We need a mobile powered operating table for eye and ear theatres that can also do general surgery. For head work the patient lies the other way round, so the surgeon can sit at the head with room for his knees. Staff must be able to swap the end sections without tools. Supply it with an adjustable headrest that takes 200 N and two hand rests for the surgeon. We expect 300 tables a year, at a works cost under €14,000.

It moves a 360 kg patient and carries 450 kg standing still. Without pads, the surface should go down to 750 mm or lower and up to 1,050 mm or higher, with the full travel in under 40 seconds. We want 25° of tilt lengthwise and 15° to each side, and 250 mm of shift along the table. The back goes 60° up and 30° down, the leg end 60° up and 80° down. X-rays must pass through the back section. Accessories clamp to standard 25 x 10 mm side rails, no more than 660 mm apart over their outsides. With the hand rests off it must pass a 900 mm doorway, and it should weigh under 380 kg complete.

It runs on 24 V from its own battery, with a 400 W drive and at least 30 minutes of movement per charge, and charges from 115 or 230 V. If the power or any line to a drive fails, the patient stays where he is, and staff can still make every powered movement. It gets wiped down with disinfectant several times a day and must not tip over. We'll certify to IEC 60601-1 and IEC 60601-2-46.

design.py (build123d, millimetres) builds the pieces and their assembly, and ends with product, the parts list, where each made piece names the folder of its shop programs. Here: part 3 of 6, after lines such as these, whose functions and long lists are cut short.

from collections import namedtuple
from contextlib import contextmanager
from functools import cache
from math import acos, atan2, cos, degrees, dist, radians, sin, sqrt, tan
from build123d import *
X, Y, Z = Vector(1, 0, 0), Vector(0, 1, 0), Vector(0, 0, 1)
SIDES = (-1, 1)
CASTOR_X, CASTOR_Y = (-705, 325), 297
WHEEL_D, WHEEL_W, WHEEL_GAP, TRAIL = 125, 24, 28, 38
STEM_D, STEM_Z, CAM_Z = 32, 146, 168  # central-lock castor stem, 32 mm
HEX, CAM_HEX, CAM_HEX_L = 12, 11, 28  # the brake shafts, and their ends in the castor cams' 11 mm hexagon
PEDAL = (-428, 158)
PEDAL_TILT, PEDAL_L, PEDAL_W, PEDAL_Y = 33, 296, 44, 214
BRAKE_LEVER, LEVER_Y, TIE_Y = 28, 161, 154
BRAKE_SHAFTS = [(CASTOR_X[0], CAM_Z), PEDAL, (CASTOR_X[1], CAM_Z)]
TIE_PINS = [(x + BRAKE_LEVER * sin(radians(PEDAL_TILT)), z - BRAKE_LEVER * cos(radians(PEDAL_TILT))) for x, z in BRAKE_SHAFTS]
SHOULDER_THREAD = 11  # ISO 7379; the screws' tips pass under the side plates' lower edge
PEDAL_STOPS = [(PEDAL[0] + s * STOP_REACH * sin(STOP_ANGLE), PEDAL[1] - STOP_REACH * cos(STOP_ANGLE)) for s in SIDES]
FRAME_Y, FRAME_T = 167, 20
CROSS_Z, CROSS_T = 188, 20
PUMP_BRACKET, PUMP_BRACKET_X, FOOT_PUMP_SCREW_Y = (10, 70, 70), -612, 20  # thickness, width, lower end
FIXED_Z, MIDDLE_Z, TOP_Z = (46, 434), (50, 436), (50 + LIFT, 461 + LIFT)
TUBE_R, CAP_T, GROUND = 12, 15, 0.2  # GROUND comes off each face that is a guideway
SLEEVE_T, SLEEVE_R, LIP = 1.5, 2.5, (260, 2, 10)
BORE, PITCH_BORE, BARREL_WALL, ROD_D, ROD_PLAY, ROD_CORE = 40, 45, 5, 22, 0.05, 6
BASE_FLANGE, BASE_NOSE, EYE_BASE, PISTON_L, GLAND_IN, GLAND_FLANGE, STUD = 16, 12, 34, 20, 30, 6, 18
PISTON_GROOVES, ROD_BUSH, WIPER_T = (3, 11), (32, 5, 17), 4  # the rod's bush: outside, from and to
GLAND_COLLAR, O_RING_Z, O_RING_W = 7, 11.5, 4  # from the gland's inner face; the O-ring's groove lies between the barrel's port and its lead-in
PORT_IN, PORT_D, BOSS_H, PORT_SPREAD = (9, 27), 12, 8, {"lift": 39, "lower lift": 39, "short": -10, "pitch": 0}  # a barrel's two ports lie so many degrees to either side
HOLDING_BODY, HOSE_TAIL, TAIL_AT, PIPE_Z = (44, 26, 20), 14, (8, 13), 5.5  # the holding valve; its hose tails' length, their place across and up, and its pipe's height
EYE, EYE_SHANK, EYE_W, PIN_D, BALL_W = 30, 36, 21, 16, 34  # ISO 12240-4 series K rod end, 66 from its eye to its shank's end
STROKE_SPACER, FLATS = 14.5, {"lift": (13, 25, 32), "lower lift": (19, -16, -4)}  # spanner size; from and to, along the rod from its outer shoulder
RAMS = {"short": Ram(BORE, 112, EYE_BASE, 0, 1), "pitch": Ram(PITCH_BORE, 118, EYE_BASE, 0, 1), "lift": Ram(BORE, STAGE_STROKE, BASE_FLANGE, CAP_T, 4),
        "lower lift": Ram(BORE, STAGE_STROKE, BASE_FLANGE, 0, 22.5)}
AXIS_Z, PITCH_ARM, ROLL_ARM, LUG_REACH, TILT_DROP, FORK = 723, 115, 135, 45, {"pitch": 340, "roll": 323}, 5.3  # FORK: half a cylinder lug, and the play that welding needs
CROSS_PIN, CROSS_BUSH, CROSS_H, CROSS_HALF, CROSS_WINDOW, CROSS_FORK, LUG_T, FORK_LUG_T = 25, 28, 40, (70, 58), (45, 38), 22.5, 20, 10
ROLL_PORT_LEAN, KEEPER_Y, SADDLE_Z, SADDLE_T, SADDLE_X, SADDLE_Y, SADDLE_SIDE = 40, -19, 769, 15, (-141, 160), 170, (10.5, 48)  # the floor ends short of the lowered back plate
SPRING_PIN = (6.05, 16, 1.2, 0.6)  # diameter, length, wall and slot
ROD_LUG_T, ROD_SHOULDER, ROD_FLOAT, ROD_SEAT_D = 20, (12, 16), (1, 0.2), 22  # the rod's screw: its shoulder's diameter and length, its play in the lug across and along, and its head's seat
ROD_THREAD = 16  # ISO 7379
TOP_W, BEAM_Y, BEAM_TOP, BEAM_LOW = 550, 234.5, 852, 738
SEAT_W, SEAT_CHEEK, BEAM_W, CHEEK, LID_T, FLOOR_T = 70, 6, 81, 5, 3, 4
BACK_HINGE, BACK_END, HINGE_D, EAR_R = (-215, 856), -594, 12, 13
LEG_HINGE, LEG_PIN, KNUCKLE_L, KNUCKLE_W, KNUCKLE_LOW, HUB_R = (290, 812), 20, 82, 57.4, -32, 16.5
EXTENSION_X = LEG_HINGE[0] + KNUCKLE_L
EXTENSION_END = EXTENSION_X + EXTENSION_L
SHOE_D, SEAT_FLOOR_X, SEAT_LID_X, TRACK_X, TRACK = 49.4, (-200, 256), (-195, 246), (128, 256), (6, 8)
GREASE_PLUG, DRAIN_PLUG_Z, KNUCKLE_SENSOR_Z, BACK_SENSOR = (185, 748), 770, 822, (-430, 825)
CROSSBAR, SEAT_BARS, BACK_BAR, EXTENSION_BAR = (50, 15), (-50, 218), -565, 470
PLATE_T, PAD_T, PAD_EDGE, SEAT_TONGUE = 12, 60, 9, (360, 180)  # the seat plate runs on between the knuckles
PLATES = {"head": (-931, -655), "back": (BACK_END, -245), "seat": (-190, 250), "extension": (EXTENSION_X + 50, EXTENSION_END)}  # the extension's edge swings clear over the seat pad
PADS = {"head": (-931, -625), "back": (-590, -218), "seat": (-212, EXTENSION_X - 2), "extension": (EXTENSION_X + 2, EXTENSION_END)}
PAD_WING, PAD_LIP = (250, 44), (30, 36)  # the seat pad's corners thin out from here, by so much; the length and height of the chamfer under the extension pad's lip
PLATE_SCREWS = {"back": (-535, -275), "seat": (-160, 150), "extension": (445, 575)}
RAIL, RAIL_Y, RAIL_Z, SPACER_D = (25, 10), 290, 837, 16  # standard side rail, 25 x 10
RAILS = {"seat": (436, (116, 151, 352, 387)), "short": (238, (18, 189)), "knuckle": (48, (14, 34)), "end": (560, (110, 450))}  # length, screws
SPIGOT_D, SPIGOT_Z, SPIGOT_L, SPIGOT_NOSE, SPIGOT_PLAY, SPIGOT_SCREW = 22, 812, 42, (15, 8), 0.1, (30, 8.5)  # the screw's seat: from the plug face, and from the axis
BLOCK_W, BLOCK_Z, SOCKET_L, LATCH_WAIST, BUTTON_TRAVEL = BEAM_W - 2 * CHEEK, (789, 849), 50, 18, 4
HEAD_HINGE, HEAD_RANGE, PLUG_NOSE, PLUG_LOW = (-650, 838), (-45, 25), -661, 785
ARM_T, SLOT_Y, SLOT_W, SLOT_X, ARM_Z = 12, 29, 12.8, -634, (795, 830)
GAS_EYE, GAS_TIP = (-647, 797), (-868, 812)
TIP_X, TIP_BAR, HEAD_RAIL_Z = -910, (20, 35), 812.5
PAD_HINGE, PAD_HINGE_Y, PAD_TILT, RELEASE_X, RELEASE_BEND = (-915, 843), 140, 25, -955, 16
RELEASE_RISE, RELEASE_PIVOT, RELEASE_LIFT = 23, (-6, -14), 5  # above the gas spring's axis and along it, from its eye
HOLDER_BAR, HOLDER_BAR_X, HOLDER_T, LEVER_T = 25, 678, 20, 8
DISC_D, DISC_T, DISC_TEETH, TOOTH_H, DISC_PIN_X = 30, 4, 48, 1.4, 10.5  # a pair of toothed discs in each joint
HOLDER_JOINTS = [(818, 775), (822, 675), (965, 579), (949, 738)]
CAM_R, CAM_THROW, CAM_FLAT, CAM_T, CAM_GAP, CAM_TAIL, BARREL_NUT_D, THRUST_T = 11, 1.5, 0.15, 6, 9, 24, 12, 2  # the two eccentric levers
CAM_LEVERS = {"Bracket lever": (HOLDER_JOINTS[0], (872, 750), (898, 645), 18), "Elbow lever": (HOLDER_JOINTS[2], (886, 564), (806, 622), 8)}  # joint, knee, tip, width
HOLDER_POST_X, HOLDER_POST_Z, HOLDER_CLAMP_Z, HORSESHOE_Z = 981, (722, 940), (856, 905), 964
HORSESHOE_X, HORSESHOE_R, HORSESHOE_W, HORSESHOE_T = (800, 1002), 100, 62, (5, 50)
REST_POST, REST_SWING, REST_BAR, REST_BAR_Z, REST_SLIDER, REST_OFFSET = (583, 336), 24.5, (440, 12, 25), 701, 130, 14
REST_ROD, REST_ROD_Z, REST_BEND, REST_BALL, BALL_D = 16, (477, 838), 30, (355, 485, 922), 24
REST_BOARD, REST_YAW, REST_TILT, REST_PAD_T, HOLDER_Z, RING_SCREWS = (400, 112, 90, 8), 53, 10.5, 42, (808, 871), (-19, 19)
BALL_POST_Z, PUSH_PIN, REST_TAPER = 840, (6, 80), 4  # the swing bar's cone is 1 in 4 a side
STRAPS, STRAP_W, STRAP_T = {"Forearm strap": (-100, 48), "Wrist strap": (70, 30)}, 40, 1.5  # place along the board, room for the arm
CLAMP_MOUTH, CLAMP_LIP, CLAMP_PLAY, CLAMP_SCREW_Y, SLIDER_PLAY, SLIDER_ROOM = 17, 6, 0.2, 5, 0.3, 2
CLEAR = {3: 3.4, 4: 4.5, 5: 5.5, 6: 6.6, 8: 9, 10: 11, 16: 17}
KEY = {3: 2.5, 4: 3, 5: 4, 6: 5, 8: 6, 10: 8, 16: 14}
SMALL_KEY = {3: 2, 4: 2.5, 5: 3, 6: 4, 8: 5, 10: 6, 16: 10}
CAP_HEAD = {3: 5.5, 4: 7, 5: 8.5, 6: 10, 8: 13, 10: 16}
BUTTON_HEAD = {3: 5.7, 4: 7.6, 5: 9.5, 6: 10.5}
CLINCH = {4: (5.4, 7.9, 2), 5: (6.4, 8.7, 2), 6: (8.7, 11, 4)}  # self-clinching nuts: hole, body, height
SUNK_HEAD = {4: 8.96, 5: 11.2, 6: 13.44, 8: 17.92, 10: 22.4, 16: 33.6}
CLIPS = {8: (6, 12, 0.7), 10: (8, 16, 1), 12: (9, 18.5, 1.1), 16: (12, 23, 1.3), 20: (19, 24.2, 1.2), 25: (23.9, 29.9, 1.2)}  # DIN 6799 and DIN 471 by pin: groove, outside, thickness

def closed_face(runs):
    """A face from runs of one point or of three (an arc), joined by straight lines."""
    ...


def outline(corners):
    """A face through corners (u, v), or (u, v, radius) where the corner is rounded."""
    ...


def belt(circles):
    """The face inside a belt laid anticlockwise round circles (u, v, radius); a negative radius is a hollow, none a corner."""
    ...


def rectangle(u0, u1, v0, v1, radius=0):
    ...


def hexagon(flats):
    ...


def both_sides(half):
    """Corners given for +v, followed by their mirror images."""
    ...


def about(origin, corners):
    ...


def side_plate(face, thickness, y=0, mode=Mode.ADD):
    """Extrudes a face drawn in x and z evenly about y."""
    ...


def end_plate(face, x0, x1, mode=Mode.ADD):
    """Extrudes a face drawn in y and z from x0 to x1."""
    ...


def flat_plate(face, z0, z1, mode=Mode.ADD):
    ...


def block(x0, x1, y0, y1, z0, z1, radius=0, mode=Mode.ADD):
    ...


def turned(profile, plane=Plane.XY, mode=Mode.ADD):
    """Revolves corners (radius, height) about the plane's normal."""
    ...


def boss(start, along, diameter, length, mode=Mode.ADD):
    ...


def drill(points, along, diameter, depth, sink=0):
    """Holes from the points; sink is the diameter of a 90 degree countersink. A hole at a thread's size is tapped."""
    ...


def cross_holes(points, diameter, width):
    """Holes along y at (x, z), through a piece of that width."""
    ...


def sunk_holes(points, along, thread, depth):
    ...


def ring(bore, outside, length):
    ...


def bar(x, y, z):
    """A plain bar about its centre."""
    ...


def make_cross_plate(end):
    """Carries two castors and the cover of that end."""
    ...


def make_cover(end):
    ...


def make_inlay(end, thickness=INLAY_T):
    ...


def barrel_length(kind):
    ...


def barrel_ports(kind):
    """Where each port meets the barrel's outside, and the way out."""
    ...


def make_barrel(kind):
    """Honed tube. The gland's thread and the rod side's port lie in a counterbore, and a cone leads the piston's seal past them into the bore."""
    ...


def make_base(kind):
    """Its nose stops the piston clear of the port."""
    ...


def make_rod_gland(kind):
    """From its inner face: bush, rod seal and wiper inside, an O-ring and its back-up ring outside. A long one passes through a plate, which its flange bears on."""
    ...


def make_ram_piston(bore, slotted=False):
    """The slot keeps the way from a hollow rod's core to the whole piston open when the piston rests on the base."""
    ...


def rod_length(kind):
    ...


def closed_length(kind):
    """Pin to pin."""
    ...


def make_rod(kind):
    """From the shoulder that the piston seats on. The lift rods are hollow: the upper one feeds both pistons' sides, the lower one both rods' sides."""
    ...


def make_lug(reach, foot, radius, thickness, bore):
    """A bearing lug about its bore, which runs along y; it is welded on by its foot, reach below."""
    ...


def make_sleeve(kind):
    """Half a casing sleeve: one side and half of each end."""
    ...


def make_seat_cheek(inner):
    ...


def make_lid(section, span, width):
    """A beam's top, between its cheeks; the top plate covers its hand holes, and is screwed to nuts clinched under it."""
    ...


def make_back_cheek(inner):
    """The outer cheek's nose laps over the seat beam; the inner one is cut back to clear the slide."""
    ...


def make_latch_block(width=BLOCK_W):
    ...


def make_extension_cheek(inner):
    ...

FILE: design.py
def gas_length(angle):
    """Eye to eye, with the head plate raised by that angle."""
    (u, v), turn = about(HEAD_HINGE, [GAS_TIP])[0], radians(angle)
    return dist(about(HEAD_HINGE, [GAS_EYE])[0], (u * cos(turn) + v * sin(turn), v * cos(turn) - u * sin(turn)))


def make_gas_spring():
    shortest, longest = (gas_length(angle) for angle in HEAD_RANGE)
    with BuildPart() as part:
        boss((0, -6, 0), Y, 16, 12)
        turned([(0, 5), (5, 5), (5, 34), (11, 38), (11, 160), (5.05, 160), (5.05, 98 + longest - shortest), (8, 98 + longest - shortest), (8, 90), (0, 90)])
        cross_holes([(0, 0)], 8.1, 12)
    return part.part


def make_gas_spring_rod():
    """In the spring's own frame: piston, rod, and the release head with a slot for its lever."""
    length, (x, z) = gas_length(0), RELEASE_PIVOT
    piston = 90 + length - gas_length(HEAD_RANGE[0])
    with BuildPart() as part:
        turned([(0, piston), (7.9, piston), (7.9, piston + 8), (5, piston + 8), (5, length - 24), (0, length - 24)])
        block(-12, 9, -6, 6, length - 26, length + 10)
        block(-12, 9, -3, 3, length + z - 5.3, length + z + 4.5, mode=Mode.SUBTRACT)
        cross_holes([(0, length)], 8.1, 12)
        cross_holes([(x, length + z)], 4.05, 12)
    return part.part


def make_release_lever():
    """About its pivot, in the spring's frame. Lifted, it presses the pin in the rod's end and frees the spring."""
    rise = RELEASE_RISE - RELEASE_PIVOT[0]
    with BuildPart() as part:
        side_plate(belt([(0, 0, 4), (rise, 0, 4)]), 5.8)
        boss((0, -6, 0), Y, 4, 12)
        boss((rise, 0, -4), Z, 12, 28)
        drill([(rise, 0, 24)], -Z, 8.05, 22)
    return part.part


def make_release_bar():
    """A U of 8 mm rod; its legs start at z = 0."""
    half, reach = BEAM_Y - SLOT_Y, GAS_TIP[0] - RELEASE_X + 12
    with BuildPart() as part:
        with BuildLine() as path:
            FilletPolyline((0, -half, 0), (0, -half, reach), (0, half, reach), (0, half, 0), radius=RELEASE_BEND)
        with BuildSketch(Plane.XY):
            with Locations((0, -half)):
                Circle(4)
        sweep(path=path.line)
    return part.part


def make_pad_hinge():
    """The fixed half of a ratchet hinge, about its axis."""
    low, middle = ARM_Z[1] - PAD_HINGE[1], TIP_X - PAD_HINGE[0]
    with BuildPart() as part:
        block(middle - 12, middle + 8, -32, 32, low, low + 4, 2)
        for s in SIDES:
            side_plate(belt([(-7, low + 4), (10, low + 4), (0, 0, 6.5)]), 9, s * 13.6)
        cross_holes([(0, 0)], 6.1, 40)
        drill([(middle, s * 25, low) for s in SIDES], Z, CLEAR[5], 4)
    return part.part


def make_pad_hinge_leaf():
    top = BEAM_TOP - PAD_HINGE[1]
    with BuildPart() as part:
        side_plate(belt([(0, 0, 6.5), (44, top - 6), (44, top), (0, top)]), 18)
        boss((0, -18, 0), Y, 6, 36)
        drill([(x, 0, top) for x in (20, 36)], -Z, 5, 20)
    return part.part


# ---------------------------------------------------------------- plates, pads and rails


def plate_screws(section):
    if section == "head":
        return [(PAD_HINGE[0] + x, s * PAD_HINGE_Y) for s in SIDES for x in (20, 36)]
    return [(x, s * BEAM_Y) for x in PLATE_SCREWS[section] for s in SIDES]


def make_plate(section):
    """X-ray transparent compact laminate, from its end toward the head plate."""
    (start, end), half, (tip, narrow) = PLATES[section], TOP_W / 2 - 6, SEAT_TONGUE
    tongue = [(tip - start, narrow, 20), (end - start, narrow, 8)] * (section == "seat")
    with BuildPart() as part:
        flat_plate(outline(both_sides([*tongue, (end - start, half, 8), (0, half, 8)])), 0, PLATE_T)
        sunk_holes([(x - start, y, PLATE_T) for x, y in plate_screws(section)], -Z, 5, PLATE_T)
    return part.part


def cushion(face, height, edge):
    extrude(face, height, taper=1.5)
    fillet(faces().sort_by(Axis.Z)[-1].edges(), edge)


def pad_relief(section):
    """What is hollowed from a pad's underside: a wedge at the back hinge. The seat pad's two corners are thin, loose wings that ride up on the knuckles;
    between them the extension pad's lip passes over the seat pad's nose."""
    start, end = PADS[section]
    x, leg, (root, rise), narrow = BACK_HINGE[0] - start, LEG_HINGE[0] - start, PAD_WING, SEAT_TONGUE[1]
    with BuildPart() as relief:
        if section == "extension":
            side_plate(outline([(-1, 0), (PAD_LIP[0], 0), (-1, PAD_LIP[1])]), 2 * narrow + 10)
        else:
            side_plate(outline([(x - 26, 0), (x + 26, 0), (x, 14, 12)]), TOP_W + 10)
        if section == "seat":
            for s in SIDES:
                side_plate(outline([(root - start, 0), (end - start + 5, 0), (end - start + 5, rise)]), TOP_W / 2 + 5 - narrow, s * (TOP_W / 2 + 5 + narrow) / 2)
                side_plate(outline([(leg - 30, 0), (leg + 80, 0), (leg + 40, 36, 60), (leg - 18, 42, 8)]), KNUCKLE_W + 6, s * BEAM_Y)
    return relief.part


def make_pad(section):
    start, end = PADS[section]
    with BuildPart() as part:
        cushion(rectangle(0, end - start, -TOP_W / 2, TOP_W / 2, 14), PAD_T, PAD_EDGE)
        if section != "head":
            add(pad_relief(section), mode=Mode.SUBTRACT)
    return part.part


def make_rail(kind):
    """From one end of its inner face; z stands out."""
    (length, screws), (height, thickness) = RAILS[kind], RAIL
    with BuildPart() as part:
        block(0, length, -height / 2, height / 2, 0, thickness, 9)
        sunk_holes([(x, 0, thickness) for x in screws], -Z, 8, thickness)
    return part.part


# ---------------------------------------------------------------- head holder; each link about its first joint


def holder_link(circles, joints, thickness, bores, pinned=True):
    """bores: a plain or a tapped hole for each joint. Two more holes at each take a toothed disc's pins."""
    with BuildPart() as part:
        side_plate(belt(about(joints[0], circles)), thickness)
        for (x, z), bore in zip(about(joints[0], joints), bores):
            cross_holes([(x, z)], bore, thickness)
            cross_holes([(x + s * DISC_PIN_X, z) for s in SIDES if pinned], 4, thickness)
    return part.part

def make_toothed_disc():
    """From its back. Its teeth all run to one point on the axis, so that any two discs mesh face to face."""
    reach, half = DISC_D / 2 + 1, radians(180 / DISC_TEETH)
    root, crest = Vector(reach, 0, DISC_T - TOOTH_H / 2), Vector(reach * cos(half), reach * sin(half), DISC_T + TOOTH_H / 2)
    flank = root + (crest - root) * 3
    gap = Solid.make_loft([Wire.make_polygon([root, flank, Vector(flank.X, -flank.Y, flank.Z)]), Vertex(0, 0, DISC_T)])
    with BuildPart() as part:
        turned([(4.2, 0), (DISC_D / 2, 0), (DISC_D / 2, DISC_T + TOOTH_H / 2), (7, DISC_T + TOOTH_H / 2), (7, DISC_T - 1), (4.2, DISC_T - 1)])
        with PolarLocations(0, DISC_TEETH, start_angle=90 / DISC_TEETH):
            add(gap, mode=Mode.SUBTRACT)
        for s in SIDES:
            boss((s * DISC_PIN_X, 0, 0), -Z, 3.96, 4.5)
    return part.part


def make_holder_beam():
    (x, z), root, top = HOLDER_JOINTS[0], HOLDER_BAR_X + HOLDER_BAR / 2, BLOCK_Z[0]
    return holder_link([(root, top - HOLDER_BAR), (x - 30, top - HOLDER_BAR - 10, -10), (x, z, 16), (x - 4, top + 10, 6), (x - 46, top + 10, 6), (x - 64, top + 8, -8), (root + 52, top + 8, -8),
                        (root + 38, top + 36, 4), (root + 26, top + 36, 4), (root + 12, top + 8, -8), (root, top)], [(x, z)], HOLDER_T, [CLEAR[8]])


def make_holder_link(k, radii, bores):
    a, b = HOLDER_JOINTS[k : k + 2]
    return holder_link([(*a, radii[0]), (*b, radii[1])], [a, b], HOLDER_T, bores)


def make_holder_lever(joint, knee, tip, width, cam=False):
    """A clamp lever with one knee. Its eye is tapped, as the nut of its joint's screw; an eccentric lever has a tongue instead, which is welded between its two cams."""
    start, knee, tip = Vector(*joint), Vector(*knee), Vector(*tip)
    first, second = (knee - start).normalized(), (tip - knee).normalized()
    inward, bend, half = (second - first).normalized(), 14, width / 2
    centre = knee + inward * (bend / cos(acos(first.dot(second)) / 2))
    outer, inner = (centre.X, centre.Y, bend + half), (centre.X, centre.Y, half - bend)
    if first.cross(second).Z < 0:
        outer, inner = inner, outer
    if not cam:
        return holder_link([(*joint, 12), outer, (tip.X, tip.Y, half), inner], [joint], LEVER_T, [8], False)
    root = start + first * (CAM_TAIL + 1 + half)
    with BuildPart() as part:
        side_plate(belt(about(joint, [(root.X, root.Y, half), outer, (tip.X, tip.Y, half), inner])), LEVER_T)
        side_plate(Rot(0, 0, degrees(atan2(first.Y, first.X))) * rectangle(BARREL_NUT_D / 2 + 3, CAM_TAIL + 2 + half, -CAM_GAP / 2, CAM_GAP / 2), LEVER_T)
    return part.part


def make_lever_cam():
    """About its pivot; x runs along the lever and y toward the link. Shut, it stands on its flat; lifted through 130 degrees, it frees the teeth by 2.3 mm."""
    with BuildPart() as part:
        flat_plate(belt([(0, CAM_THROW, CAM_R), (CAM_TAIL - LEVER_T / 2, 0, LEVER_T / 2)]), -CAM_T / 2, CAM_T / 2)
        block(-CAM_R, CAM_R, CAM_R + CAM_THROW - CAM_FLAT, 2 * CAM_R, -CAM_T, CAM_T, mode=Mode.SUBTRACT)
        drill([(0, 0, -CAM_T / 2)], Z, BARREL_NUT_D, CAM_T)
    return part.part


def make_barrel_nut():
    """The cams' pivot, along z; the stud passes along y."""
    with BuildPart() as part:
        boss((0, 0, -CAM_GAP / 2 - CAM_T), Z, BARREL_NUT_D - 0.05, CAM_GAP + 2 * CAM_T)
        cross_holes([(0, 0)], 8, BARREL_NUT_D)
    return part.part


def make_holder_lug():
    x, z = HOLDER_JOINTS[3]
    return holder_link([(x, z, 16), (HOLDER_POST_X - 15, z - 15), (HOLDER_POST_X - 15, z + 22)], [(x, z)], 10, [8])


def make_holder_post():
    height = HOLDER_POST_Z[1] - HOLDER_POST_Z[0]
    neck = HOLDER_CLAMP_Z[0] - HOLDER_POST_Z[0]
    with BuildPart() as part:
        turned([(0, 0), (14, 0), (15, 1), (15, 42), (13, 44), (10, neck), (7.97, neck), (7.97, height - 1), (7, height), (0, height)])
    return part.part


def make_holder_clamp():
    height = HORSESHOE_Z - HOLDER_CLAMP_Z[0]
    with BuildPart() as part:
        turned([(8.5, 0), (26, 0), (30, 6), (30, 22), (26, 28), (26, height - 18), (22, height - 12), (22, height), (8, height), (8, 0.5)])
        drill([(0, -26, HOLDER_CLAMP_Z[1] - HOLDER_CLAMP_Z[0])], Y, 8, 22)
        drill([(0, s * 15, height) for s in SIDES], -Z, 5, 16)
    return part.part


def horseshoe(inset):
    """About the holder's post, open toward the table."""
    tip, centre, radius = HORSESHOE_X[0] + HORSESHOE_W / 2 - HOLDER_POST_X, HORSESHOE_X[1] - HORSESHOE_R - HOLDER_POST_X, HORSESHOE_W / 2
    return belt([(centre, 0, HORSESHOE_R - inset), (tip, 62, radius - inset), (centre, 0, HORSESHOE_W - HORSESHOE_R - inset), (tip, -62, radius - inset)])


def make_horseshoe_plate():
    with BuildPart() as part:
        flat_plate(horseshoe(3), 0, HORSESHOE_T[0])
        sunk_holes([(0, s * 15, HORSESHOE_T[0]) for s in SIDES], -Z, 5, HORSESHOE_T[0])
    return part.part


def make_horseshoe_pad():
    with BuildPart() as part:
        extrude(horseshoe(0), HORSESHOE_T[1], taper=5)
        fillet(part.faces().sort_by(Axis.Z)[-1].edges(), 14)
    return part.part


def make_star_knob(radius, stud):
    """Its stud points along -z."""
    lobe = radius * 2 / 7
    with BuildPart() as part:
        flat_plate(belt([(reach * cos(radians(36 * k)), reach * sin(radians(36 * k)), r) for k in range(10) for reach, r in [((2.5 * lobe, lobe), (3.75 * lobe, -1.125 * lobe))[k % 2]]]), 8, 24)
        fillet(part.faces().sort_by(Axis.Z)[-1].edges(), 0.6 * lobe)
        turned([(0, -stud), (4, -stud), (4, 0), (9, 0), (9, 8), (0, 8)])
    return part.part


# ---------------------------------------------------------------- hand rests


def make_rail_clamp():
    """About the rail's inner face, y outward; its mouth passes the rail's spacers."""
    high, wide, post = RAIL[0] / 2 + CLAMP_PLAY, RAIL[1] + CLAMP_PLAY, REST_POST[1] - RAIL_Y
    with BuildPart() as part:
        end_plate(outline(both_sides([(-CLAMP_LIP, 23, 4), (post + 14, 23, 6)])), -12.5, 12.5)
        end_plate(outline(both_sides([(wide, high), (-CLAMP_PLAY, high), (-CLAMP_PLAY, CLAMP_MOUTH / 2), (-CLAMP_LIP, CLAMP_MOUTH / 2)])), -12.5, 12.5, Mode.SUBTRACT)
        drill([(0, CLAMP_SCREW_Y, -23)], Z, 8, 13)
        drill([(0, post, -23)], Z, 16, 46)
    return part.part


def make_rest_post():
    """From the clamp's underside. The lever draws the hub onto its cone."""
    hub = REST_BAR_Z + 21 - (RAIL_Z - 23)
    with BuildPart() as part:
        turned([(0, 44), (7, 44), (7.95, 43), (7.95, 0), (12.5, 0), (12.5, hub), (8.96, hub - REST_TAPER * (12.5 - 8.96)), (8.96, hub - 40), (3.1, hub - 40), (3.1, hub - 43), (4, hub - 43), (4, hub - 71), (3, hub - 72), (0, hub - 72)])
    return part.part


def make_rest_hub():
    with BuildPart() as part:
        turned([(9, 21 - REST_TAPER * (12.5 - 9)), (12.5, 21), *both_sides([(21, 21), (22.5, 19.5)]), (9.5, -21), (9, -20.5)])
    return part.part


def make_rest_cone():
    with BuildPart() as part:
        turned([(4.5, 0), (13, 0), (13, 3), (9, 17), (14, 18), (14, 21), (4.5, 21)])
    return part.part


def make_rest_lever():
    with BuildPart() as part:
        flat_plate(belt([(0, 0, 13), (90, 0, 7)]), 0, LEVER_T)
        drill([(0, 0, 0)], Z, 8, LEVER_T)
    return part.part


def make_rest_slider():
    """About the bar, which runs along x. The rod stands against it at +y, so that one screw clamps both."""
    thick, high = (size + SLIDER_PLAY for size in REST_BAR[1:])
    with BuildPart() as part:
        end_plate(rectangle(-16, REST_OFFSET + 19, -22, 22, 6), -12.5, 12.5)
        end_plate(rectangle(-thick / 2, thick / 2 + SLIDER_ROOM, -high / 2, high / 2), -12.5, 12.5, Mode.SUBTRACT)
        drill([(0, REST_OFFSET, -22)], Z, REST_ROD + 0.5, 44)
        drill([(0, REST_OFFSET + 19, 0)], -Y, 8, 19)
    return part.part


def rest_rod_foot():
    """Where the near hand rest's rod stands, as x and distance from the middle."""
    swing = radians(REST_SWING)
    return REST_POST[0] - REST_SLIDER * cos(swing) + REST_OFFSET * sin(swing), REST_POST[1] + REST_SLIDER * sin(swing) + REST_OFFSET * cos(swing)


def rest_rod_reach():
    return round(dist(rest_rod_foot(), REST_BALL[:2]) - 11, 1)


def make_rest_rod():
    height = REST_ROD_Z[1] - REST_ROD_Z[0]
    with BuildPart() as part:
        with BuildLine() as path:
            FilletPolyline((0, 0, 0), (0, 0, height), (rest_rod_reach(), 0, height), radius=REST_BEND)
        with BuildSketch(Plane.XY):
            Circle(REST_ROD / 2)
        sweep(path=path.line)
    return part.part


def make_rest_holder():
    height = HOLDER_Z[1] - HOLDER_Z[0]
    with BuildPart() as part:
        turned([(4.5, 0), (13, 0), (14, 1), (14, height - 1), (13, height), (7.5, height), (7, height - 0.5), (7, BALL_POST_Z - HOLDER_Z[0] - 1), (4.5, BALL_POST_Z - HOLDER_Z[0] - 1)])
        drill([(14, 0, REST_ROD_Z[1] - HOLDER_Z[0])], -X, REST_ROD + 0.5, 3.1)
    return part.part


def make_ball_post():
    """From its foot. The tommy screw in the foot drives a pin out of the ball's top against the board, and so draws the ring's cone onto the ball."""
    centre, seat, radius = REST_BALL[2] - BALL_POST_Z, HOLDER_Z[1] - BALL_POST_Z, BALL_D / 2
    rim = radius * cos(radians(45))
    shank = [(0, 0), (6.4, 0), (6.96, 0.6), (6.96, seat), (8.4, seat), (8.4, seat + 6), (6, centre - 20), (6, centre - 2 * rim + 6)]
    crown = Vector(radius * cos(radians(60)), centre + radius * sin(radians(60)))
    with BuildPart() as part:
        revolve(Plane.XZ * closed_face([*([Vector(*at)] for at in shank), [Vector(rim, centre - rim), Vector(radius, centre), crown], [Vector(0, crown.Y)]]), Axis.Z)
        drill([(0, 0, 0)], Z, 8, 26)
        drill([(0, 0, crown.Y)], -Z, PUSH_PIN[0] + 0.2, crown.Y - 25)
    return part.part


def make_push_pin():
    """From its foot; its tip continues the ball."""
    radius, length, ball = PUSH_PIN[0] / 2, PUSH_PIN[1], BALL_D / 2
    dome = [Vector(r, length - ball + sqrt(ball**2 - r**2)) for r in (radius, radius / 2, 0)]
    with BuildPart() as part:
        revolve(Plane.XZ * closed_face([[Vector(0, 0)], [Vector(radius, 0)], dome]), Axis.Z)
    return part.part


def make_ball_ring():
    """About the ball's centre; it is screwed tight under the board, and the ball lies in its cone."""
    apex = BALL_D / 2 / sin(radians(30))
    with BuildPart() as part:
        turned([(9.5, -9), (10.5, -10), (24, -10), (25, -9), (25, BALL_D / 2), (14, BALL_D / 2), (14, 14 / tan(radians(30)) - apex), (9.5, 9.5 / tan(radians(30)) - apex)])
        drill([(0, y, -10) for y in RING_SCREWS], Z, CLEAR[5], 10 + BALL_D / 2)
    return part.part


def rest_outline(inset):
    length, root, tip, _ = REST_BOARD
    return outline(both_sides([(length / 2 - inset, tip / 2 - inset, 16), (inset - length / 2, root / 2 - inset, 16)]))


def make_rest_board():
    with BuildPart() as part:
        flat_plate(rest_outline(2), 0, REST_BOARD[3])
        drill([(0, y, 0) for y in RING_SCREWS], Z, 5, REST_BOARD[3])
    return part.part


def make_rest_pad():
    with BuildPart() as part:
        cushion(rest_outline(0), REST_PAD_T, 7)
    return part.part


def make_strap(along, room):
    """A closed loop round board, pad and arm."""
    length, root, tip, thickness = REST_BOARD
    half, top = (root + (tip - root) * ((along - STRAP_W / 2) / length + 0.5)) / 2 + 0.2, thickness + REST_PAD_T
    loop_line = lambda out: belt([(-half + 1, 1, 1 + out), (half - 1, 1, 1 + out), (half - 8, top - 4, 8 + out), (0, top + room - 36, 36 + out), (8 - half, top - 4, 8 + out)])
    with BuildPart() as part:
        end_plate(loop_line(STRAP_T) - loop_line(0), along - STRAP_W / 2, along + STRAP_W / 2)
    return part.part


def make_tommy_screw(length):
    """Its shank points along -z; the bar lies along x, slid to one end."""
    with BuildPart() as part:
        turned([(0, -length), (4, -length), (4, 0), (8, 0), (8, 20), (0, 20)])
        boss((-24, 0, 12), X, 8, 122)
    return part.part


def make_ball_knob():
    with BuildPart() as part:
        Sphere(12.5)
        drill([(0, 0, 0)], -Z, 7.92, 13)
    return part.part


# ---------------------------------------------------------------- pieces that are one size of a shape above


def make_long_cross_plate():
    return make_cross_plate("long")


def make_short_cross_plate():
    return make_cross_plate("short")


def make_pedal_spacer():
    return ring(14, 19, PEDAL_Y - FRAME_Y - FRAME_T - 0.3)


def make_long_cover():
    return make_cover("long")


def make_short_cover():
    return make_cover("short")


def make_long_inlay():
    return make_inlay("long")


def make_short_inlay():
    return make_inlay("short")


def make_short_cylinder_barrel():
    return make_barrel("short")


def make_pitch_cylinder_barrel():
    return make_barrel("pitch")


def make_lift_cylinder_barrel():
    return make_barrel("lift")


def make_short_cylinder_rod():
    return make_rod("short")


def make_pitch_cylinder_rod():
    return make_rod("pitch")


def make_lift_cylinder_rod():
    return make_rod("lift")


def make_lower_lift_rod():
    return make_rod("lower lift")


def make_cylinder_base():
    return make_base("lift")


def make_eye_base():
    return make_base("short")


def make_pitch_cylinder_base():
    return make_base("pitch")


def make_gland():
    return make_rod_gland("short")


def make_flange_gland():
    return make_rod_gland("lift")


def make_pitch_gland():
    return make_rod_gland("pitch")


def make_piston():
    return make_ram_piston(BORE, slotted=True)


def make_pitch_piston():
    return make_ram_piston(PITCH_BORE)


def make_stroke_spacer():
    return ring(ROD_D + 0.5, 35, STROKE_SPACER)


def make_pitch_lug():
    return make_lug(AXIS_Z - TOP_Z[1] - CAP_T, 100, 18, LUG_T, CROSS_BUSH)


def make_roll_lug():
    return make_lug(SADDLE_Z - AXIS_Z, 50, 22, LUG_T, CROSS_BUSH)


def make_cylinder_lug():
    return make_lug(LUG_REACH, 48, 18, FORK_LUG_T, PIN_D)


def make_inner_sleeve():
    return make_sleeve("inner")


def make_middle_sleeve():
    return make_sleeve("middle")


def make_outer_sleeve():
    return make_sleeve("outer")


def make_sleeve_lip():
    return bar(*LIP)


def make_inner_seat_cheek():
    return make_seat_cheek(True)


def make_outer_seat_cheek():
    return make_seat_cheek(False)


def make_crosshead_track():
    return bar(TRACK_X[1] - TRACK_X[0], *TRACK)


def make_seat_floor():
    return bar(SEAT_FLOOR_X[1] - SEAT_FLOOR_X[0], SEAT_W - 2 * SEAT_CHEEK, FLOOR_T)


def make_seat_lid():
    return make_lid("seat", SEAT_LID_X, SEAT_W - 2 * SEAT_CHEEK)


def make_seat_pin_spacer():
    return ring(PIN_D + 0.5, 22, SEAT_W / 2 - SEAT_CHEEK - EYE_W / 2 - 2)


def make_back_pin_spacer():
    return ring(PIN_D + 0.5, 22, BLOCK_W / 2 - EYE_W / 2 - 2)


def make_crosshead_shoe():
    return ring(PIN_D + 0.05, SHOE_D, 9.5)


def make_inner_back_cheek():
    return make_back_cheek(True)


def make_outer_back_cheek():
    return make_back_cheek(False)


def make_crossbar():
    return bar(CROSSBAR[0], 2 * BEAM_Y - BEAM_W, CROSSBAR[1])


def make_back_lid():
    return make_lid("back", (BACK_END, BACK_HINGE[0] - 32), BLOCK_W)


def make_back_end_plate():
    height = BLOCK_Z[0] - BEAM_LOW - FLOOR_T
    with BuildPart() as part:
        Box(FLOOR_T, BLOCK_W, height)
        drill([(-FLOOR_T / 2, 0, DRAIN_PLUG_Z - BLOCK_Z[0] + height / 2)], X, 5, FLOOR_T)
    return part.part


def make_adapter_block():
    return make_latch_block(BEAM_W)


def make_inner_extension_cheek():
    return make_extension_cheek(True)


def make_outer_extension_cheek():
    return make_extension_cheek(False)


def make_extension_lid():
    return make_lid("extension", (EXTENSION_X, EXTENSION_END), BLOCK_W)


def make_button_spring():
    return ring(15.4, 17.8, BEAM_W / 2 - 4.5 - LATCH_WAIST)


def make_gas_spring_lug():
    return make_lug(GAS_TIP[0] - TIP_X - TIP_BAR[0] / 2, 30, 10, 8, 6)


def make_head_plate():
    return make_plate("head")


def make_head_pad():
    return make_pad("head")


def make_back_plate():
    return make_plate("back")


def make_back_pad():
    return make_pad("back")


def make_seat_plate():
    return make_plate("seat")


def make_seat_pad():
    return make_pad("seat")


def make_extension_plate():
    return make_plate("extension")


def make_extension_pad():
    return make_pad("extension")


def make_seat_rail():
    return make_rail("seat")


def make_short_rail():
    return make_rail("short")


def make_knuckle_rail():
    return make_rail("knuckle")


def make_end_rail():
    return make_rail("end")


def make_rail_spacer_15():
    return ring(CLEAR[8], SPACER_D, RAIL_Y - TOP_W / 2)


def make_rail_spacer_20():
    return ring(CLEAR[8], SPACER_D, RAIL_Y - BEAM_Y - SEAT_W / 2)


def make_rail_spacer_27():
    return ring(CLEAR[8], SPACER_D, RAIL_Y - BEAM_Y - KNUCKLE_W / 2)


def make_adapter_bar():
    with BuildPart() as part:
        Box(HOLDER_BAR, 2 * BEAM_Y + BEAM_W, HOLDER_BAR)
        drill([(EXTENSION_END + SPIGOT_SCREW[0] - HOLDER_BAR_X, s * BEAM_Y, -HOLDER_BAR / 2) for s in SIDES], Z, CLEAR[6], HOLDER_BAR)  # reaches the spigots' screws
    return part.part


def make_holder_drop_link():
    return make_holder_link(0, (16, 20), (8, 8))


def make_holder_lower_link():
    return make_holder_link(1, (24, 17), (CLEAR[8], 8))


def make_holder_upper_link():
    return make_holder_link(2, (21, 16), (CLEAR[8], CLEAR[8]))


def make_bracket_lever():
    return make_holder_lever(*CAM_LEVERS["Bracket lever"], cam=True)


def make_elbow_lever():
    return make_holder_lever(*CAM_LEVERS["Elbow lever"], cam=True)


def make_post_lever():
    return make_holder_lever(HOLDER_JOINTS[3], (928, 750), (919, 774), 8)


def make_pad_lever():
    return make_holder_lever((HOLDER_POST_X, HOLDER_CLAMP_Z[1]), (1102, 960), (1128, 1058), 22)


def make_rest_bar():
    return bar(*REST_BAR)


# ---------------------------------------------------------------- standard fasteners


def make_screw(standard, d, length):
    """ISO 4762 cap, 7380 button, 10642 countersunk and 4026 set screws; the shank points along -z."""
    r, tip = d / 2, min(0.12 * d, 0.6)
    head, top, key, deep = {
        "ISO4762": lambda: ([(r, 0), (CAP_HEAD[d] / 2, 0), (CAP_HEAD[d] / 2, 0.9 * d), (0.45 * CAP_HEAD[d], d)], d, KEY[d], 0.55 * d),
        "ISO7380": lambda: ([(r, 0), (BUTTON_HEAD[d] / 2, 0), (BUTTON_HEAD[d] / 2, 0.08 * d), (0.42 * BUTTON_HEAD[d], 0.3 * d), (0.21 * BUTTON_HEAD[d], 0.55 * d)], 0.55 * d, SMALL_KEY[d], 0.35 * d),
        "ISO10642": lambda: ([(r, r - SUNK_HEAD[d] / 2), (SUNK_HEAD[d] / 2, 0)], 0, SMALL_KEY[d], 0.44 * d),
        "ISO4026": lambda: ([(r, 0)], 0, r, 0.58 * d),
    }[standard]()
    with BuildPart() as part:
        turned([(0, -length), (r - tip, -length), (r, tip - length), *head, (0, top)])
        flat_plate(hexagon(key), top - deep, top, Mode.SUBTRACT)
    return part.part


def make_shoulder_screw(shoulder):
    """ISO 7379, 8 mm shoulder with M6; z = 0 is where the shoulder seats."""
    with BuildPart() as part:
        turned([(0, -SHOULDER_THREAD), (3, -SHOULDER_THREAD), (3, 0), (3.99, 0), (3.99, shoulder), (6.5, shoulder), (6.5, shoulder + 5.5), (0, shoulder + 5.5)])
        flat_plate(hexagon(4), shoulder + 2.5, shoulder + 5.5, Mode.SUBTRACT)
    return part.part


def make_rod_screw():
    """ISO 7379, 12 mm shoulder with M10; z = 0 is where the shoulder seats."""
    radius, length = ROD_SHOULDER[0] / 2 - 0.01, ROD_SHOULDER[1]
    with BuildPart() as part:
        turned([(0, -ROD_THREAD), (5, -ROD_THREAD), (5, 0), (radius, 0), (radius, length), (9, length), (9, length + 9), (0, length + 9)])
        flat_plate(hexagon(6), length + 4, length + 9, Mode.SUBTRACT)
    return part.part


def make_spring_pin():
    """ISO 8752 as fitted, a little into its holes; the slot faces +x, across the load."""
    diameter, length, wall, slot = SPRING_PIN
    outer, inner = diameter / 2, diameter / 2 - wall
    with BuildPart() as part:
        turned([(inner, 0), (outer - 0.4, 0), (outer, wall), (outer, length - wall), (outer - 0.4, length), (inner, length)])
        block(0, diameter, -slot / 2, slot / 2, 0, length, mode=Mode.SUBTRACT)
    return part.part


def pin_profile(d, length, grooves=(), circlip=None):
    """A ground pin's side from z = 0 up, with clip grooves that start at those heights."""
    radius, corners = (d - 0.025) / 2, []  # the middle of f7
    for start in grooves:
        root, _, thickness = circlip or CLIPS[d]
        corners += [(radius, start), (root / 2, start), (root / 2, start + thickness + 0.05), (radius, start + thickness + 0.05)]
    return [(0, 0), (radius - 0.5, 0), (radius, 0.5), *corners, (radius, length - 0.5)]


def make_dowel(d, length, grooves=()):
    with BuildPart() as part:
        turned([*pin_profile(d, length, grooves), (d / 2 - 0.5, length), (0, length)])
    return part.part


def inner_grooves(d, length, room):
    """For two clips that lie just inside cheeks so far apart."""
    return [(length - room) / 2 + 0.15, (length + room) / 2 - 0.2 - CLIPS[d][2]]


def make_grooved_pin(d, length, room):
    return make_dowel(d, length, inner_grooves(d, length, room))


def clevis_tail(d):
    """How far a clevis pin stands out behind what it holds."""
    return round(d / 4 + 1)


def make_clevis_pin(d, grip, circlip=None, tail=None):
    """From its tail; the head bears on one side of the grip and the clip on the other."""
    tail = tail or clevis_tail(d)
    length = grip + tail
    with BuildPart() as part:
        turned([*pin_profile(d, length + 0.5, [tail - 0.25 - (circlip or CLIPS[d])[2]], circlip), (d / 2 + 3, length), (d / 2 + 3, length + 2), (d / 2 + 2, length + 3), (0, length + 3)])
    return part.part


def make_clip(d, circlip=None):
    """A DIN 6799 E-clip, or on the larger pins and the crank pins a DIN 471 circlip; open toward +x."""
    root, outside, thickness = circlip or CLIPS[d]
    mouth = 0.42 * root if d <= PIN_D and not circlip else 1.5
    with BuildPart() as part:
        turned([(root / 2, 0), (outside / 2, 0), (outside / 2, thickness), (root / 2, thickness)])
        block(0, outside, -mouth, mouth, 0, thickness, mode=Mode.SUBTRACT)
    return part.part


def make_hex_screw(d, length, flats, height):
    """ISO 4017, threaded to the head; the shank points along -z."""
    with BuildPart() as part:
        flat_plate(hexagon(flats), 0, height)
        boss((0, 0, 0), -Z, d, length)
    return part.part


def make_screw_plug():
    """DIN 906, M18x1.5; it goes in along -z."""
    with BuildPart() as part:
        boss((0, 0, 0), -Z, 18, 8)
        flat_plate(hexagon(8), -4, 0, Mode.SUBTRACT)
    return part.part


def make_hole_plug(hole):
    """Its head lies on z = 0."""
    radius = hole / 2
    with BuildPart() as part:
        turned([(0, -6), (radius - 0.4, -6), (radius + 0.03, -5), (radius + 0.03, 0), (radius + 1.4, 0), (radius + 0.9, 0.8), (0, 0.8)])
    return part.part


def make_nut(d, flats, height):
    with BuildPart() as part:
        flat_plate(hexagon(flats), 0, height)
        drill([(0, 0, 0)], Z, d, height)
    return part.part


def make_clinch_nut(thread):
    """Its shank sits in the sheet, below z = 0."""
    shank, body, height = CLINCH[thread]
    with BuildPart() as part:
        turned([(thread / 2, -0.9), (shank / 2, -0.9), (shank / 2, 0), (body / 2, 0), (body / 2, height), (thread / 2, height)])
    return part.part


# ---------------------------------------------------------------- where each copy stands, what it is joined to, and the order of assembly

PLACES, BODIES, COPIES, JOINS, ORDER, FASTENERS = {}, {"base": []}, [], [], [[]], {}
JOINTS, LOOPS, SPRINGS, CABLES, PORTS = [], [], [], [], {}
SCREW_KINDS = {"ISO4762": "Cap screw", "ISO7380": "Button screw", "ISO10642": "Countersunk screw", "ISO4026": "Set screw"}
HANDS = {-1: "near", 1: "far"}


def aim(at, z, x=None):
    """The place whose origin lies at a point, with its z axis (and its x axis) along the given ways."""
    return Location(Plane(origin=at, z_dir=z, x_dir=x))


def side_point(point, y=0):
    return Vector(point[0], y, point[1])


def copy(piece, body, place, **joins):
    """Enters one copy and its joins, such as weld=[copies], and gives its name."""
    PLACES.setdefault(piece, []).append(place)
    name = f"{piece}-{len(PLACES[piece])}"
    BODIES.setdefault(body, []).append(name)
    COPIES.append(name)
    JOINS.extend([name, other, kind] for kind, others in joins.items() for other in ([others] if isinstance(others, str) else others))
    return name


def step(names, *moves, **words):
    """One step of assembly; the moves lead from the copies' place outward."""
    rounded = lambda vector: [round(v, 4) for v in vector]
    way = {"from": rounded(moves[0].normalized()), "travel": round(moves[0].length, 1)} if len(moves) == 1 else {"path": [rounded(move) for move in moves]} if moves else {}
    ORDER[-1].append({"put": names, **way, **words})
    return names


def put(piece, body, place, *moves, aside=None, **joins):
    return step([copy(piece, body, place, **joins)], *moves, **({"aside": aside} if aside else {}))[0]


@contextmanager
def group(name, *moves, **words):
    """What is put within is built aside, and then brought in as one."""
    ORDER.append([])
    yield
    steps = ORDER.pop()
    ORDER[-1].append({"group": name, "steps": steps})
    step(["@" + name], *moves, **words)


def screws(standard, d, length, body, points, along, *then, lock=False, locked_by="thread lock"):
    """Screws that bear at the points and are driven along that way. Short button screws stretch too little to stay tight, and from M4 up are always locked."""
    piece = f"{SCREW_KINDS[standard]} M{d}x{length}" + f" with {locked_by}" * (lock or standard == "ISO7380" and d > 3 and length <= 12)
    FASTENERS[piece] = {"bought": f"{standard} M{d}x{length}"}
    return step([copy(piece, body, aim(point, -along)) for point in points], -along * (length + 4), *then)


def pivot_pin(piece, d, length, standard):
    FASTENERS[piece] = {**sold(f"{standard} {d} f7 x {length:g}, hardened stainless, ground", "stainless steel", round(0.006 * d * d * length)), "material": "stainless steel 420"}
    return piece


def clip(d, body, at, axis, pin, *moves, aside=None, circlip=None):
    """From its face at that point. An E-clip is pushed on against its first move; a circlip is opened with pliers."""
    (root, _, thickness), e_clip = circlip or CLIPS[d], d <= PIN_D and not circlip
    piece = f"Clip {root}" if e_clip else f"Circlip {d}"
    FASTENERS[piece] = {"bought": f"DIN6799 {root}"} if e_clip else {**sold(f"DIN 471 circlip {d} x {thickness}, stainless spring steel", "stainless steel", 1.5 if d > PIN_D else 0.8), "material": "stainless spring steel 301"}
    place = aim(at, axis, -moves[0].normalized())
    if e_clip:
        put(piece, body, place, *moves, aside=aside, clamp=pin)
    else:
        step([copy(piece, body, place, clamp=pin)], in_place="opened")


def plain_pin(d, length, body, centre, out, aside=None, **joins):
    """Pushed into its reamed seats from the side that out points to."""
    return put(pivot_pin(f"Pin {d}x{length}", d, length, "parallel pin"), body, aim(Vector(centre) - out * (length / 2), out), out * (length + 45), aside=aside, **joins)


def clevis_pin(d, grip, body, centre, out, *clip_moves, aside=None, circlip=None, tail=None, **joins):
    """Its head lies on the side that out points to, and a clip on the other."""
    tail = tail or clevis_tail(d)
    length, end = grip + tail, Vector(centre) - out * (grip / 2 + tail)
    pin = put(pivot_pin(f"Clevis pin {d}x{grip:g}", d, length, "clevis pin with head and clip groove"), body, aim(end, out), out * (length + 10), aside=aside, **joins)
    clip(d, body, end + out * (tail - 0.225 - (circlip or CLIPS[d])[2]), out, pin, *clip_moves, aside=aside, circlip=circlip)


def grooved_pin(length, room, body, centre, out, away, *then):
    """Flush with a beam's cheeks, and kept by a clip just inside each. then: the clips' way out through a hand hole."""
    start = Vector(centre) - out * (length / 2)
    pin = put(pivot_pin(f"Grooved pin {PIN_D}x{length}", PIN_D, length, "pin with two clip grooves"), body, aim(start, out), out * (length + 45))
    for s, groove_start in zip(SIDES, inner_grooves(PIN_D, length, room)):
        clip(PIN_D, body, start + out * (groove_start + 0.025), out, pin, away, *([out * (-s * 10), *then] if then else []))


def joint(name, kind, on, moves, at, axis, span=None, **words):
    JOINTS.append({"name": name, "type": kind, "on": on, "moves": moves, "at": list(at), "axis": list(axis), **({"range": span} if span else {}), **words})


def loop(first, second, at, **words):
    LOOPS.append({"between": [first, second], "at": list(at), "axis": [0, 1, 0], **words})


def cylinder_parts(kind):
    """Barrel, rod, base, gland and piston of one kind of cylinder."""
    return {"short": ("Short cylinder barrel", "Short cylinder rod", "Eye base", "Gland", "Piston"),
            "pitch": ("Pitch cylinder barrel", "Pitch cylinder rod", "Pitch cylinder base", "Pitch gland", "Pitch piston"),
            "lift": ("Lift cylinder barrel", "Lift cylinder rod", "Cylinder base", "Flange gland", "Piston"),
            "lower lift": ("Lift cylinder barrel", "Lower lift rod", "Cylinder base", "Gland", "Piston")}[kind]


def way_of(place, way):
    return (place * Pos(way)).position - place.position


def fit_gland(name, kind, place, body, *moves):
    """place: the cylinder's own."""
    ram = RAMS[kind]
    face, along = place * Pos(0, 0, ram.base + barrel_length(kind) - GLAND_IN), way_of(place, Z)
    with group(name + " gland", *moves):
        gland = put(cylinder_parts(kind)[3], body, face)
        step([copy(f"Back-up ring {ram.bore}", body, face * Pos(0, 0, O_RING_Z + O_RING_W / 2))], in_place="opened")
        step([copy(f"Gland ring {ram.bore}", body, face * Pos(0, 0, O_RING_Z))], in_place="opened")
        put("Rod seal", body, face * Pos(0, 0, ROD_BUSH[2] + 0.4), along * -40)  # too small to fold into a closed groove, so the bush shuts it in
        put("Rod bush", body, face * Pos(0, 0, ROD_BUSH[1]), along * -40, press=gland)
        put("Wiper", body, face * Pos(0, 0, GLAND_IN + ram.neck + GLAND_FLANGE - WIPER_T), along * 20, press=gland)


def fit_holding_valve(name, body, seats, along):
    """The valve goes on the first of two ports and an elbow on the second, with a steel pipe between them: no hose lies between it and the oil that bears the load.
    along: the barrel's way from the first to the second."""
    (at, way), (other, other_way), (across, up) = *seats, TAIL_AT
    place, end = aim(at, way, along), other + other_way * PIPE_Z
    put("Holding valve", body, place, way * 20)
    put("Pipe elbow", body, aim(other, other_way, along.cross(other_way)), other_way * 20)
    start = (place * Pos(HOLDING_BODY[0] / 2 + 6, 0, PIPE_Z)).position
    cable(5, "zinc steel", body, start, start + along * 20, end - along * 26, end - along * 6)
    PORTS[name] = [((place * Pos(HOLDING_BODY[0] / 2 + HOSE_TAIL, s * across, up)).position, along) for s in SIDES]

def cylinder(name, kind, place, out, barrel_body, rod_body, *moves, pins=(), swivels=None, spacer=False, valve=0):
    """Builds one cylinder, its rod out by so much; one that hangs in a plate gets its gland there. pins: the ways that the two rod ends' pins run; valve: the port that carries the holding valve."""
    ram, along, (barrel, rod, base, _, piston) = RAMS[kind], way_of(place, Z), cylinder_parts(kind)
    tube, head = place * Pos(0, 0, ram.base), place * Pos(0, 0, ram.base + BASE_NOSE + out)
    ports = [((tube * Pos(at)).position, way_of(tube, way)) for at, way in barrel_ports(kind)]
    with group(name + " cylinder", *moves):
        barrel = put(barrel, barrel_body, tube)
        put(base, barrel_body, place, along * -40, weld=barrel)  # TIG, all round
        for at, way in ports:
            put("Port boss", barrel_body, aim(at, way), way * 20, weld=barrel)
        with group(name + " piston", along * (barrel_length(kind) + 20)):
            rod = put(rod, rod_body, head * Pos(0, 0, PISTON_L))
            if kind == "lower lift":
                put("Expander plug", rod_body, head * Pos(0, 0, PISTON_L - STUD + 0.5), along * -20, press=rod)
            piston = put(piston, rod_body, head, along * -30, glue=rod)  # anaerobic resin locks and seals its thread
            for piece, z in zip(("Piston guide ring", "Piston seal"), PISTON_GROOVES):
                step([copy(f"{piece} {ram.bore}", rod_body, head * Pos(0, 0, z + 0.1))], in_place="opened")
            if spacer:
                put("Stroke spacer", rod_body, head * Pos(0, 0, PISTON_L), along * (rod_length(kind) + 10), glue=piston)
        if not ram.neck:
            fit_gland(name, kind, place, barrel_body, along * (rod_length(kind) + 60))
        seats = [(at + way * BOSS_H, way) for at, way in ports]
        if "lift" in kind:
            for at, way in seats:
                put("Pipe elbow", barrel_body, aim(at, way, along), way * 20)
            PORTS[name] = [(at + way * PIPE_Z, way) for at, way in seats]
        else:
            fit_holding_valve(name, barrel_body, seats[::-1] if valve else seats, -along if valve else along)
        ends = [(place.position - along * EYE, along), (head.position + along * (PISTON_L + rod_length(kind) + EYE), -along)]
        for k, (pin, (at, shank)) in enumerate(zip(pins, ends)):
            eye, body = aim(at, shank, pin.cross(shank)), (barrel_body, rod_body)[k]
            step([copy("Swivel rod end", body, eye), copy("Swivel ball", swivels[k], eye)] if swivels else [copy("Rod end", body, eye)], shank * -60)
    return barrel, rod


def pinned_cylinder(name, kind, on, start, end, ports, *moves, pins=(Y, Y), swivels=None, spacer=False, valve=0):
    """A cylinder between two pins, with the joints that let it swing and run out. Its stroke ends each axis's travel just past the controller's range."""
    along, out = (end - start).normalized(), (end - start).length - closed_length(kind)
    across = (ports - along * ports.dot(along)).normalized()
    joint(name + " barrel", "ball" if swivels else "hinge", on, name + " barrel", start, along if swivels else Y, [-12, 12] if swivels else None)
    joint(name + " rod", "slide", name + " barrel", name + " rod", start, along, [round(-out, 2), round(RAMS[kind].stroke - STROKE_SPACER * spacer - out, 2)])
    return cylinder(name, kind, aim(start + along * EYE, along, across), out, name + " barrel", name + " rod", *moves, pins=pins, swivels=swivels, spacer=spacer, valve=valve)


def build_chassis():
    plates = {}
    plates[-1] = put("Side plate", "base", Pos(0, -FRAME_Y - FRAME_T / 2, 0))
    ends = [put(f"{end.capitalize()} cross plate", "base", Pos(0, 0, CROSS_Z), Z * 60, weld=plates[-1]) for end in ("long", "short")]  # MAG fillets
    plates[1] = put("Side plate", "base", Pos(0, FRAME_Y + FRAME_T / 2, 0), Z * -200, weld=ends)
    for end, x, turn in zip(ends, CASTOR_X, (180, 0)):
        for s in SIDES:
            put("Castor socket", "base", Pos(x, s * CASTOR_Y, STEM_Z) * Rot(0, 0, turn), Z * -60, weld=end)
    put("Foot pump bracket", "base", Pos(PUMP_BRACKET_X, 0, 0), X * 40, weld=ends[0])
    for s in SIDES:
        for point in PEDAL_STOPS:
            plain_pin(10, 24, "base", side_point(point, s * (LEVER_Y + 9)), Y * s, glue=plates[s])  # retaining compound


def build_castors():
    for x, end, out in zip(CASTOR_X, ("long", "short"), (-1, 1)):
        for s in SIDES:
            name, at, axle = f"{HANDS[s]} {end} castor", Vector(x, s * CASTOR_Y, 0), Vector(x + TRAIL, s * CASTOR_Y, WHEEL_D / 2)
            unit = [copy("Castor stem", "base", Pos(at + Z * STEM_Z)), copy("Castor cam", name + " cam", Pos(at + Z * CAM_Z) * Rot(0, -PEDAL_TILT, 0)),
                    copy("Castor housing", name, Pos(at)), copy("Castor wheels", name + " wheels", aim(axle, Y))]
            unit += [copy("Castor tyre", name + " wheels", aim(axle + Y * (u * WHEEL_GAP / 2), Y * u)) for u in SIDES]
            if end == "short":
                unit += [copy("Castor conductive ring", "base", Pos(at + Z * (STEM_Z - 8)))]
            step(unit, Z * -80)
            screws("ISO4026", 8, 10, "base", [at + Vector(out * (STEM_D / 2 + 9.97), 0, CAM_Z)], X * -out, lock=True)
            joint(name, "hinge", "base", name, at, Z)
            joint(name + " wheels", "hinge", name, name + " wheels", axle, Y)


def build_brake():
    """One rocker on each side turns the pedal shaft; levers and tie bars turn the four castors' cams with it."""
    tilt, levers = Rot(0, -PEDAL_TILT, 0), []
    flats = lambda point, y, way: Pos(side_point(point, y)) * tilt * aim((0, 0, 0), Y * way, X)
    for s in SIDES:
        for point, body in zip(BRAKE_SHAFTS, (f"{HANDS[s]} long castor cam", "brake pedal", f"{HANDS[s]} short castor cam")):
            put("Hexagon bush", body, flats(point, s * FRAME_Y, s), Y * (-s * 30))
            put("Brake lever", body, Pos(side_point(point, s * LEVER_Y)) * tilt, Y * (-s * 30))
            levers.append((point, s, body))
            if point != PEDAL:
                cam = BODIES[body][0]
                put("Cam shaft", body, flats(point, s * (LEVER_Y - 4), s), Y * (-s * 180), press=cam)
                joint(body, "hinge", "base", body, side_point(point, s * CASTOR_Y), Y, [0, 2 * PEDAL_TILT])
    put("Pedal shaft", "brake pedal", flats(PEDAL, -PEDAL_Y - 24, 1), Y * -520)
    up = Vector(-sin(radians(PEDAL_TILT)), 0, cos(radians(PEDAL_TILT)))
    for point, s, body in levers:
        screws("ISO4026", 4, 6, body, [side_point(point, s * LEVER_Y) + up * (HEX / 2 + 6)], -up, lock=True)
    joint("brake pedal", "hinge", "base", "brake pedal", side_point(PEDAL), Y, [0, 2 * PEDAL_TILT], holds_by=["Castor cam-1", "Castor stem-1"])


def build_tie_bars():
    for s in SIDES:
        body = f"{HANDS[s]} tie bar"
        put("Tie bar", body, Pos(0, s * TIE_Y, 0), Z * -5, X * 1150)
        for pin, carrier in zip(TIE_PINS, (f"{HANDS[s]} long castor cam", "brake pedal", f"{HANDS[s]} short castor cam")):
            put("Shoulder screw 8x6 with thread lock", carrier, aim(side_point(pin, s * (LEVER_Y - 4)), Y * -s), Y * (-s * 30))
            if carrier == "brake pedal":
                joint(body, "hinge", carrier, body, side_point(pin, s * TIE_Y), Y)
            else:
                loop(body, carrier, side_point(pin, s * TIE_Y))


def earth_lug(body, at, out, way):
    """A toothed washer and a lug; gives the point where their screw or nut bears."""
    put("Lock washer M6", body, aim(at, out), out * 30)
    put("Earth lug", body, aim(at + out * 0.7, out, way), out * 30)
    return at + out * 1.5
